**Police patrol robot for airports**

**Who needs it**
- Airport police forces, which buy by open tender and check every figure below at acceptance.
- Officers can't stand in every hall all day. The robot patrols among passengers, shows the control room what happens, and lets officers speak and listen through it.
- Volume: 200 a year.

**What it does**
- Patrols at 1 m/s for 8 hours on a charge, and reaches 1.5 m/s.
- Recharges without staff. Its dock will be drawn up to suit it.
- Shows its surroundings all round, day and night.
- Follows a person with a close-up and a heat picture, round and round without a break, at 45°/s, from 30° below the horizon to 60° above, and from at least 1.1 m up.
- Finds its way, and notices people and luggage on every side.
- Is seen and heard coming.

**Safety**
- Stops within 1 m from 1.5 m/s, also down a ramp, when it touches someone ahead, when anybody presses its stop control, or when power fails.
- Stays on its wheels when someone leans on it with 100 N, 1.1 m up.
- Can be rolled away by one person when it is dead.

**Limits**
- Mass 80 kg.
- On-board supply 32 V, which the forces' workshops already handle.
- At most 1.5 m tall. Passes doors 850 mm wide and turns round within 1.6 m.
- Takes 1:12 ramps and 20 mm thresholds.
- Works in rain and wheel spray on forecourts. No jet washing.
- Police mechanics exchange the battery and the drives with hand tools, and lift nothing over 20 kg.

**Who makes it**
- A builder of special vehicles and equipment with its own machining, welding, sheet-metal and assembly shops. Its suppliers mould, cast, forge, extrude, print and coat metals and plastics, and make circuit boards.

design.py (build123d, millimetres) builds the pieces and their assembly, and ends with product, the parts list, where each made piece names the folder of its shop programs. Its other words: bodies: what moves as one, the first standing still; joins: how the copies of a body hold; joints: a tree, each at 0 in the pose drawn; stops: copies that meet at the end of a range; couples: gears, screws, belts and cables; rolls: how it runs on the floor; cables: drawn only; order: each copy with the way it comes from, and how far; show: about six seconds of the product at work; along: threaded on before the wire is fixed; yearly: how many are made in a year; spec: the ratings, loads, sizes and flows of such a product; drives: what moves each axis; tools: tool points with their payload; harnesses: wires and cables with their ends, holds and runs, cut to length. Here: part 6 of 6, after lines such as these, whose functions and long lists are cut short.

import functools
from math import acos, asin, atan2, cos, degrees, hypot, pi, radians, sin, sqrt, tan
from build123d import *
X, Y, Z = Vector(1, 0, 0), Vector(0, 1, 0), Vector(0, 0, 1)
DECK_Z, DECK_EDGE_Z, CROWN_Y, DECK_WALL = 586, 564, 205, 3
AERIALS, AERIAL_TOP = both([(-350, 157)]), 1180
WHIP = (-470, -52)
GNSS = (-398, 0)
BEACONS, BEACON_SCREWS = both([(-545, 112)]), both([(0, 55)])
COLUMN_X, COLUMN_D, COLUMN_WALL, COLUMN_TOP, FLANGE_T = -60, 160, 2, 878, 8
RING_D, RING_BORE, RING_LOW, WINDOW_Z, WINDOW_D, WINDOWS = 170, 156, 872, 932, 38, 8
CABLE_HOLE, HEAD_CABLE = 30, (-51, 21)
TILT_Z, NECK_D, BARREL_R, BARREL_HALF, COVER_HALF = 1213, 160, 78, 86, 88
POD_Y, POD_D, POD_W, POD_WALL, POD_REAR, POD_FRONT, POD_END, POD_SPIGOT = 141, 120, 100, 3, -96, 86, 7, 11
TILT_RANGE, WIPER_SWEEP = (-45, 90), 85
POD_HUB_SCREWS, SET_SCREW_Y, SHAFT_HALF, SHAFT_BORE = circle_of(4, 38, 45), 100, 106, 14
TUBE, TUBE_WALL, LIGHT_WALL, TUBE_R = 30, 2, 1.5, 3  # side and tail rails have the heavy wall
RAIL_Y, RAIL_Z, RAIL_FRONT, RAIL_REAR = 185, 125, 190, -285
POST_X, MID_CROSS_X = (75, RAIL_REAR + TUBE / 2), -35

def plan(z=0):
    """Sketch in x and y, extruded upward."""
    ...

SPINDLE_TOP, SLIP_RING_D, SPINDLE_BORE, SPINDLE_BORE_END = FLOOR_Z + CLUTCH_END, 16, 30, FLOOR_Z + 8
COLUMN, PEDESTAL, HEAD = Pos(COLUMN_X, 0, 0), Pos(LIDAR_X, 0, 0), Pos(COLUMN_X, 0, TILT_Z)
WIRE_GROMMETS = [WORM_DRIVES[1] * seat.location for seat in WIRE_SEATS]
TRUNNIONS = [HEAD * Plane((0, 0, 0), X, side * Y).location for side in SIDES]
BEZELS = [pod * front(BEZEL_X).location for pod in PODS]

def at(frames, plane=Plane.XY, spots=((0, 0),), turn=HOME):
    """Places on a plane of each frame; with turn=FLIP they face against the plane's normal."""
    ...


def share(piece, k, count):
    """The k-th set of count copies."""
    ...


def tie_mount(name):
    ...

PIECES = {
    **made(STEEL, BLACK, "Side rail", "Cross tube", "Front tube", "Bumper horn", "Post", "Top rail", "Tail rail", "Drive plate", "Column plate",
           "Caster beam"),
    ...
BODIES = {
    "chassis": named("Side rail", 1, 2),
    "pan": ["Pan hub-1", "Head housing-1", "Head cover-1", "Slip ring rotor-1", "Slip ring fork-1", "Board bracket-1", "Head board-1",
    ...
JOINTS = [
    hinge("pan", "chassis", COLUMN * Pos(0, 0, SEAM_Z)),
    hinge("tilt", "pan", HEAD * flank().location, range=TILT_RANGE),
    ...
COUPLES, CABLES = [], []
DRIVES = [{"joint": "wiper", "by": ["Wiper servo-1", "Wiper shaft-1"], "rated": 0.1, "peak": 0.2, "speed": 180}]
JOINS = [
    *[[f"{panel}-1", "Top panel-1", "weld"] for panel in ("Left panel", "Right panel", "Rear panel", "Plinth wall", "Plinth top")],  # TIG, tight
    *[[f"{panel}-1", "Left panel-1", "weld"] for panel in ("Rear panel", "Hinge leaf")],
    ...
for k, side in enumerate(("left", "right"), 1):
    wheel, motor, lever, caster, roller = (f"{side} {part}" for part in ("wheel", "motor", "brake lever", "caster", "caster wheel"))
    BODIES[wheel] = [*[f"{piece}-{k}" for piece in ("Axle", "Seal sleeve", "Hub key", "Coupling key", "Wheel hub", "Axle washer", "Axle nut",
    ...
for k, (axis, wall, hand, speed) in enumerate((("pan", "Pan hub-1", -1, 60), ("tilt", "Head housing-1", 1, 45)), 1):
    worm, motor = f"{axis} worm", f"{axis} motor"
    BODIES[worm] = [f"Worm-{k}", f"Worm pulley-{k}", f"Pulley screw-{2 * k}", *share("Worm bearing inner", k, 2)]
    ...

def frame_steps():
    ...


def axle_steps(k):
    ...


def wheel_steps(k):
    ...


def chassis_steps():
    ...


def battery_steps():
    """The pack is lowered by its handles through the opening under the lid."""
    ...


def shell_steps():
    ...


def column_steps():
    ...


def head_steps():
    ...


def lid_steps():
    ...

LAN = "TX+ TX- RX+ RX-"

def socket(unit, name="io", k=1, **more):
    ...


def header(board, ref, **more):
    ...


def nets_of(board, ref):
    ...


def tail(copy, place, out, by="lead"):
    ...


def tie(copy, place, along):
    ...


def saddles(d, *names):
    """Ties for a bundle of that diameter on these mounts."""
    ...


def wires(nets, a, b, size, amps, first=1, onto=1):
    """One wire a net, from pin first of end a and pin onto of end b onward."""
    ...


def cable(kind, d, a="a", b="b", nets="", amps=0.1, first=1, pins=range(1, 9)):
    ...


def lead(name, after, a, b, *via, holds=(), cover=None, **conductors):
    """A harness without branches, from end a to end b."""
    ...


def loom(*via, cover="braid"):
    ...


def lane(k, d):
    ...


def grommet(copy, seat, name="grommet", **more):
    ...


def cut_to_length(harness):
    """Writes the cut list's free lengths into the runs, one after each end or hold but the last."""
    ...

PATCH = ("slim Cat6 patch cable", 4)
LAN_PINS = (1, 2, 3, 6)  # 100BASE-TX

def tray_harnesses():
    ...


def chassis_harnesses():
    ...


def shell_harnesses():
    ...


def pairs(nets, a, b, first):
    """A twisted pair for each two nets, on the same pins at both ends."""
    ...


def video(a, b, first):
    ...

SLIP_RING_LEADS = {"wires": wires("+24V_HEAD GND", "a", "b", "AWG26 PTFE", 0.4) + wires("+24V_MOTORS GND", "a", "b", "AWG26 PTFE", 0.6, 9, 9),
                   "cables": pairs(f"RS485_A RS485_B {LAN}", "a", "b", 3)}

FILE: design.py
def column_harnesses():
    nets, joint = nets_of("Head", "J1"), Vector(COLUMN_X - 25, 10, 975)
    cartridges = [(("Ring camera", "Ring lamp")[k % 2], k // 2 + 1) for k in range(WINDOWS)]
    return [
        {"name": "Column loom", "after": "@column",
         "ends": {"head": {"by": "Micro-Fit 2x5", "at": joint, "out": -Z, "mates": "Slip ring stator.b"}, "ring": socket("Video encoder", "lan"),
                  "lan4": socket("Ethernet switch", "lan4"), "lan3": socket("Ethernet switch", "lan3"), "supply": header("Power", "J11"),
                  "bus": header("Control", "J5"), "relay": socket("Safety relay", "head")},
         "holds": {**grommet("Column grommet-1", Plane(COLUMN * Pos(*HEAD_CABLE, COLUMN_TOP)), after="Column grommet-1"), **saddles(9, "column"),
                   "high fork": {"at": (COLUMN_X - 25, 10, 770), "along": -Z}, "fork": {"at": (-215, 25, 485), "along": -X}, **lane(8, 8)},
         "runs": [["head", "grommet", "high fork"], ["ring", "high fork"], loom("high fork", (-85, 15, 540), "column", "fork"), ["fork", "lane 8"],
                  ["lane 8", (-375, 80, 490), "lan4"], ["lane 8", (-362, 80, 485), "lan3"], ["fork", (-255, 65, 440), "supply"],
                  ["fork", (-265, -80, 450), "bus"], loom("lane 8", (-330, 105, 500), "relay", cover="twisted")],
         "wires": wires(nets[:2], "head", "supply", "AWG20", 0.4) + wires(nets[8:], "head", "relay", "AWG22", 0.6, 9),
         "cables": [cable(*PATCH, "ring", "lan4", amps=0.25), cable("2x0.14 twisted cable", 3, "head", "bus", "RS485_A RS485_B", first=3),
                    cable("4x0.14 Cat5e cable", 4, "head", "lan3", LAN, first=5, pins=LAN_PINS)]},
        lead("Slip ring stator", "Slip ring-1", tail("Slip ring-1", (COLUMN_X, 0, SPINDLE_TOP - 26), -Z),
             {"by": "Micro-Fit 2x5", "at": joint, "out": Z, "mates": "Column loom.head", "fitted_in_place": True, "after": "@head"},
             cover="sleeve", **SLIP_RING_LEADS),
        *[lead(f"Window {k}", "@camera ring", socket(unit, k=n), socket("Video encoder", f"in{k}"),
               wires=wires("+12V_RING GND VIDEO+ VIDEO-" if k % 2 else "+12V_RING GND", "a", "b", "AWG28", 0.1))
          for k, (unit, n) in enumerate(cartridges, 1)],
        lead("Microphone", "@camera ring", socket("Microphone"), socket("Video encoder", "mic"), (COLUMN_X + 45, 17, 918), (COLUMN_X + 18, 8, 938),
             cables=[cable("1x0.08 screened cable", 1.5, nets="MIC GND", amps=0.001)]),
    ]


def head_harnesses():
    fine, zoom = "AWG28 PTFE", nets_of("Head", "J6")
    left, right = ({**grommet(f"Wire grommet-{k}", Plane(entry), "entry"), **grommet(f"Shaft grommet-{k}", Plane(end), after=f"Shaft grommet-{k}")}
                   for k, (entry, end) in enumerate(zip(WIRE_GROMMETS, at(TRUNNIONS, plan(SHAFT_HALF))), 1))

    def head_lead(name, after, ref, b, size, amps, *via, **more):
        return lead(name, after, header("Head", ref, keyed="P or T on a sleeve"), b, *via, wires=wires(nets_of("Head", ref), "a", "b", size, amps), **more)

    return [
        lead("Slip ring rotor", "@head board", header("Head", "J1"), tail("Slip ring rotor-1", (COLUMN_X, 0, SPINDLE_TOP + 10), Z), **SLIP_RING_LEADS),
        head_lead("Pan motor", "@worm drive 1", "J2", socket("Stepper"), "AWG26", 1.2, (-75, -38, 1155)),
        head_lead("Pan encoder", "@head board", "J4", socket("Read head"), fine, 0.05, (-45, 55, 1122)),
        head_lead("Tilt motor", "@tilt housing", "J3", socket("Stepper", k=2), "AWG26", 1.2, (-35, -35, 1250), (-88, -15, 1258), cover="twisted"),
        head_lead("Tilt encoder", "@tilt housing", "J5", socket("Read head", k=2), fine, 0.05, (-22, 30, 1222), (-30, 36, 1165), (-45, 52, 1146)),
        {"name": "Thermal pod", "after": "@tilt housing", "holds": left,
         "ends": {"a": header("Head", "J7", fitted_in_place=True), "b": socket("Thermal camera")},
         "runs": [loom("a", (-42, -12, 1162), (-62, -22, 1172), "entry"), ["entry", (COLUMN_X, -10, TILT_Z + 2), "grommet", (-66, 130, TILT_Z), "b"]],
         "wires": wires("+12V GND", "a", "b", fine, 0.2), "cables": [video("a", "b", 3)]},
        {"name": "Zoom pod", "after": "@tilt housing", "holds": right,
         "ends": {"a": header("Head", "J6", fitted_in_place=True), "camera": socket("Zoom camera"), "wiper": socket("Wiper servo")},
         "runs": [loom("a", (-42, -32, 1160), (-62, -48, 1172), "entry"), ["entry", (COLUMN_X, -62, TILT_Z + 4), "grommet"],
                  ["grommet", (-66, -130, TILT_Z), "camera"], ["grommet", (-55, -135, 1185), "wiper"]],
         "wires": wires(zoom[:2], "a", "camera", fine, 0.35) + wires(zoom[8:], "a", "wiper", fine, 0.4, 9),
         "cables": [*pairs(LAN, "a", "camera", 3), video("a", "camera", 7)]},
    ]


def lid_harnesses():
    """All the lid's leads share one service loop and one plug, under the right of the opening. The lid is set down askew on the shoulder,
    unplugged and taken away."""
    feet = [("Aerial mount-1", AERIALS[0], 16), ("Aerial mount-2", AERIALS[1], 16), ("Satellite aerial-1", GNSS, 14), ("Whip-1", WHIP, 11)]
    lamps = nets_of("Control", "J10")
    plug = {"by": "D-sub 25 with coax contacts", "at": (-375, -205, 480), "row": Y}  # a 9W4 insert in the 25-way shell
    return [
        {"name": "Lid socket", "after": "Control board-1",
         "ends": {"plug": {**plug, "out": X, "mates": "Lid loom.plug"}, "board": header("Control", "J10"),
                  **{f"rf{k}": socket("Router", f"rf{k}") for k in range(1, 5)}},
         "holds": {"post": tie("Post-4", (POST_X[1] - TUBE / 2 - 4, -RAIL_Y, 440), Z), "fork": {"at": (-350, -85, 455), "along": (0.5, -0.8, -0.3)}},
         "runs": [loom("plug", "post"), ["post", (-292, -178, 400), (-265, -155, 390), "board"], loom("post", (-305, -160, 405), "fork"),
                  *[["fork", socket("Router", f"rf{k}")["at"] + Vector(5, -18, 48), f"rf{k}"] for k in range(1, 5)]],
         "wires": wires(lamps, "plug", "board", "AWG24", 0.5), "cables": [cable("coax RG316", 2.5, "plug", f"rf{k}") for k in range(1, 5)]},
        {"name": "Lid loom", "after": tie_mount("beacons"), "holds": {**saddles(8, "aerials"), **saddles(4, "beacons")},
         "ends": {"plug": {**plug, "out": -X, "mates": "Lid socket.plug", "after": "@lid"},
                  **{copy: tail(copy, (*spot, DECK_Z - stud), -Z, "SMA") for copy, spot, stud in feet},
                  **{f"lamp {k}": tail(f"Beacon base-{k}", (*BEACONS[k - 1], DECK_Z - 8), -Z, "JST PH 2") for k in (1, 2)}},
         "runs": [*[[copy, (-345, spot[1] / 2, 530), "aerials"] for copy, spot, _ in feet],
                  ["lamp 1", (-530, 0, 545), (-500, -60, 532), "beacons"], ["lamp 2", (-500, -112, 532), "beacons"],
                  ["beacons", (-370, -60, 570), "aerials"],
                  loom("aerials", (-228, -50, 555), (-260, -130, 545), (-400, -115, 525), (-448, -160, 500), "plug")],
         "wires": [wire for k in (1, 2) for wire in wires(lamps[2 * k - 2:2 * k], "plug", f"lamp {k}", "AWG24", 0.5, 2 * k - 1)],
         "cables": [cable("coax RG316", 2.5, copy, "plug") for copy, _, _ in feet]},
    ]


CUT_LIST = {  # free lengths, in the order of the runs
    "Amplifier": [130, 90], "Router": [130, 70], "12 V converter": [120, 90], "24 V converter": [130, 95], "Ethernet switch": [125, 70],
    "Safety relay": [125, 75], "Control supply": [130], "Computer supply": [195, 250], "Shunt lead": [170, 195], "Computer LAN": [270, 250, 100],
    "Router LAN": [180], "USB": [250, 250], "Audio": [240, 250, 140], "Safety status": [250, 245], "Left motor": [325], "Left encoder": [355],
    "Right motor": [325], "Right encoder": [355], "Drive supply": [65, 75, 180, 90, 125, 83, 120, 125, 115, 285, 420, 265, 385],
    "Signal loom": [105, 120, 240, 200, 165, 66, 85, 120, 125, 115, 420, 285, 365, 320, 130], "Bumper lead": [90, 150],
    "Charge lead": [60, 85, 145, 70, 220, 285, 180, 275], "Back wall": [135, 160, 255], "Nose loom": [185, 190, 180, 190, 145, 140, 125, 135, 115, 150],
    "Left flank": [135, 110, 110, 125, 175, 105, 300, 150], "Right sonar": [210, 320, 150], "Hatch controls": [130, 115],
    "Battery lead": [235, 315, 205, 190], "Battery data": [335], "Lidar": [115, 195, 300, 105, 225, 80], "Stop button": [215, 150, 105],
    "Column loom": [100, 115, 95, 340, 58, 95, 160, 140, 155, 260, 170], "Slip ring stator": [230], "Microphone": [115], "Slip ring rotor": [60],
    "Pan motor": [105], "Pan encoder": [70], "Tilt motor": [160], "Tilt encoder": [155], "Thermal pod": [100, 135, 55], "Zoom pod": [95, 65, 55, 105],
    "Lid socket": [85, 120, 160, 110, 115, 85, 100], "Lid loom": [215, 215, 145, 235, 320, 170, 190, 500],
    **{f"Window {k + 1}": [50] for k in range(WINDOWS)},
}

# Rails
#   32 V, 30 A: battery with its own fuse, first pole of the main switch, power board. Two 15 A fuses feed the servo drives (9 A, 18 A peak).
#     They brake into the battery; what it refuses, the shunt regulator burns from 38 V up, behind 15 A (2.2 ohm, 650 W for a stop).
#   12 V, 16 A, of which 11.5 A are drawn with everything on: converter behind 7.5 A; computer 7.5 A, control board 4 A, amplifier 4 A, router 2 A.
#   24 V, 5 A: converter behind 5 A; head's cameras and logic 2 A, Ethernet switch with PoE 3 A, safety relay with brakes and head motors 2 A.
#   36.5 V, 10 A: charge strips, second pole of the main switch, 15 A fuse, ideal diode, 32 V rail. The diode keeps the strips dead.
#   The 12 V outlets are Micro-Fit or Mini-Fit, the 24 V outlets JST VH, and each converter has a plug of its own kind.
#   On patrol at 1 m/s the battery gives 197 W: nine tenths of its 1920 Wh last 8.8 h.
# Loads and sensors: their driver or input, and their harness
#   wheel motors, brakes, encoders: servo drives; Left and Right motor and encoder. The drives: control board J3; Signal loom.
#   stop button, four-wire bumper edge, brake release switch: safety relay; Stop button, Signal loom, Hatch controls. It opens both torque-off
#     channels of each drive and, through two contacts in series, the only 24 V of each brake (Drive supply) and of the pan, tilt and wiper
#     motors (Column loom). The cameras stay on. The brakes stop the robot at 2.7 m/s2, or up to 3.2 with the drives' losses.
#   key switch: safety relay; Hatch controls. One way resets it; held the other way it overrides the bumper edge, to back off.
#   sonars, dock sensor, headlamps, fans, beacons: control board J6 to J10, behind resettable fuses; Nose loom, Left flank, Right sonar, Back wall,
#     Lid socket and Lid loom. Going astern, the board opens the safety relay's enable input when the rear sonars or the dock sensor find
#     something in the way, or fall silent; Safety status.
#   speakers: amplifier; Signal loom. Aerials: router; Lid socket and Lid loom. Lidar: Ethernet switch; Lidar.
#   ring cameras, ring lamps and microphone: video encoder; Window 1 to 8, Microphone. The encoder: Ethernet switch; Column loom.
#   pan and tilt steppers and encoders: head board J2 to J5. Cameras and wiper: J6, J7; Zoom pod, Thermal pod.
HARNESSES = [cut_to_length(harness) for harness in (*tray_harnesses(), *chassis_harnesses(), *shell_harnesses(), *column_harnesses(),
                                                    *head_harnesses(), *lid_harnesses())]


product = {
    "name": "Police patrol robot",
    "yearly": 200,
    "pieces": PIECES,
    "bodies": BODIES,
    "joins": JOINS,
    "joints": JOINTS,
    "couples": COUPLES,
    "cables": CABLES,
    "drives": DRIVES,
    "stops": [*[{"joint": "tilt", "at": end, "between": [f"Pod stop-{k}", stop]}
                for k in (1, 2) for end, stop in zip(TILT_RANGE, share("Stop screw", k, 2))],
              {"joint": "hatch", "at": 0, "between": ["Hatch-1", "Switch box-1"]}],
    "rolls": {"along": X, "wheels": [["left wheel", "Tyre-1"], ["right wheel", "Tyre-2"],
                                     ["left caster wheel", "Caster tyre-1"], ["right caster wheel", "Caster tyre-2"]]},
    "tools": [{"on": "Zoom window-1", "at": (BEZELS[1] * Pos(0, 0, POD_END)).position, "payload_kg": 0}],  # the cameras are the only payload
    "order": [*frame_steps(), *axle_steps(1), *axle_steps(2), *chassis_steps(), *shell_steps(), *wheel_steps(1), *wheel_steps(2),
              *battery_steps(), *column_steps(), *head_steps(), *lid_steps()],
    "harnesses": HARNESSES,
    "show": [{"move": {"roll": 700}, "seconds": 1.5},
             {"move": {"pan": -70, "tilt": -20}, "seconds": 1.2},
             {"move": {"pan": 50, "tilt": 55}, "seconds": 2},
             {"move": {"pan": 0, "tilt": 0, "wiper": WIPER_SWEEP}, "seconds": 1.4},
             {"move": {"roll": 1200, "wiper": 0}, "seconds": 1.2}],
    "spec": {"grams": 80000, "size": [980, 698, 1294], "volts": 32, "run_hours": 8},
}
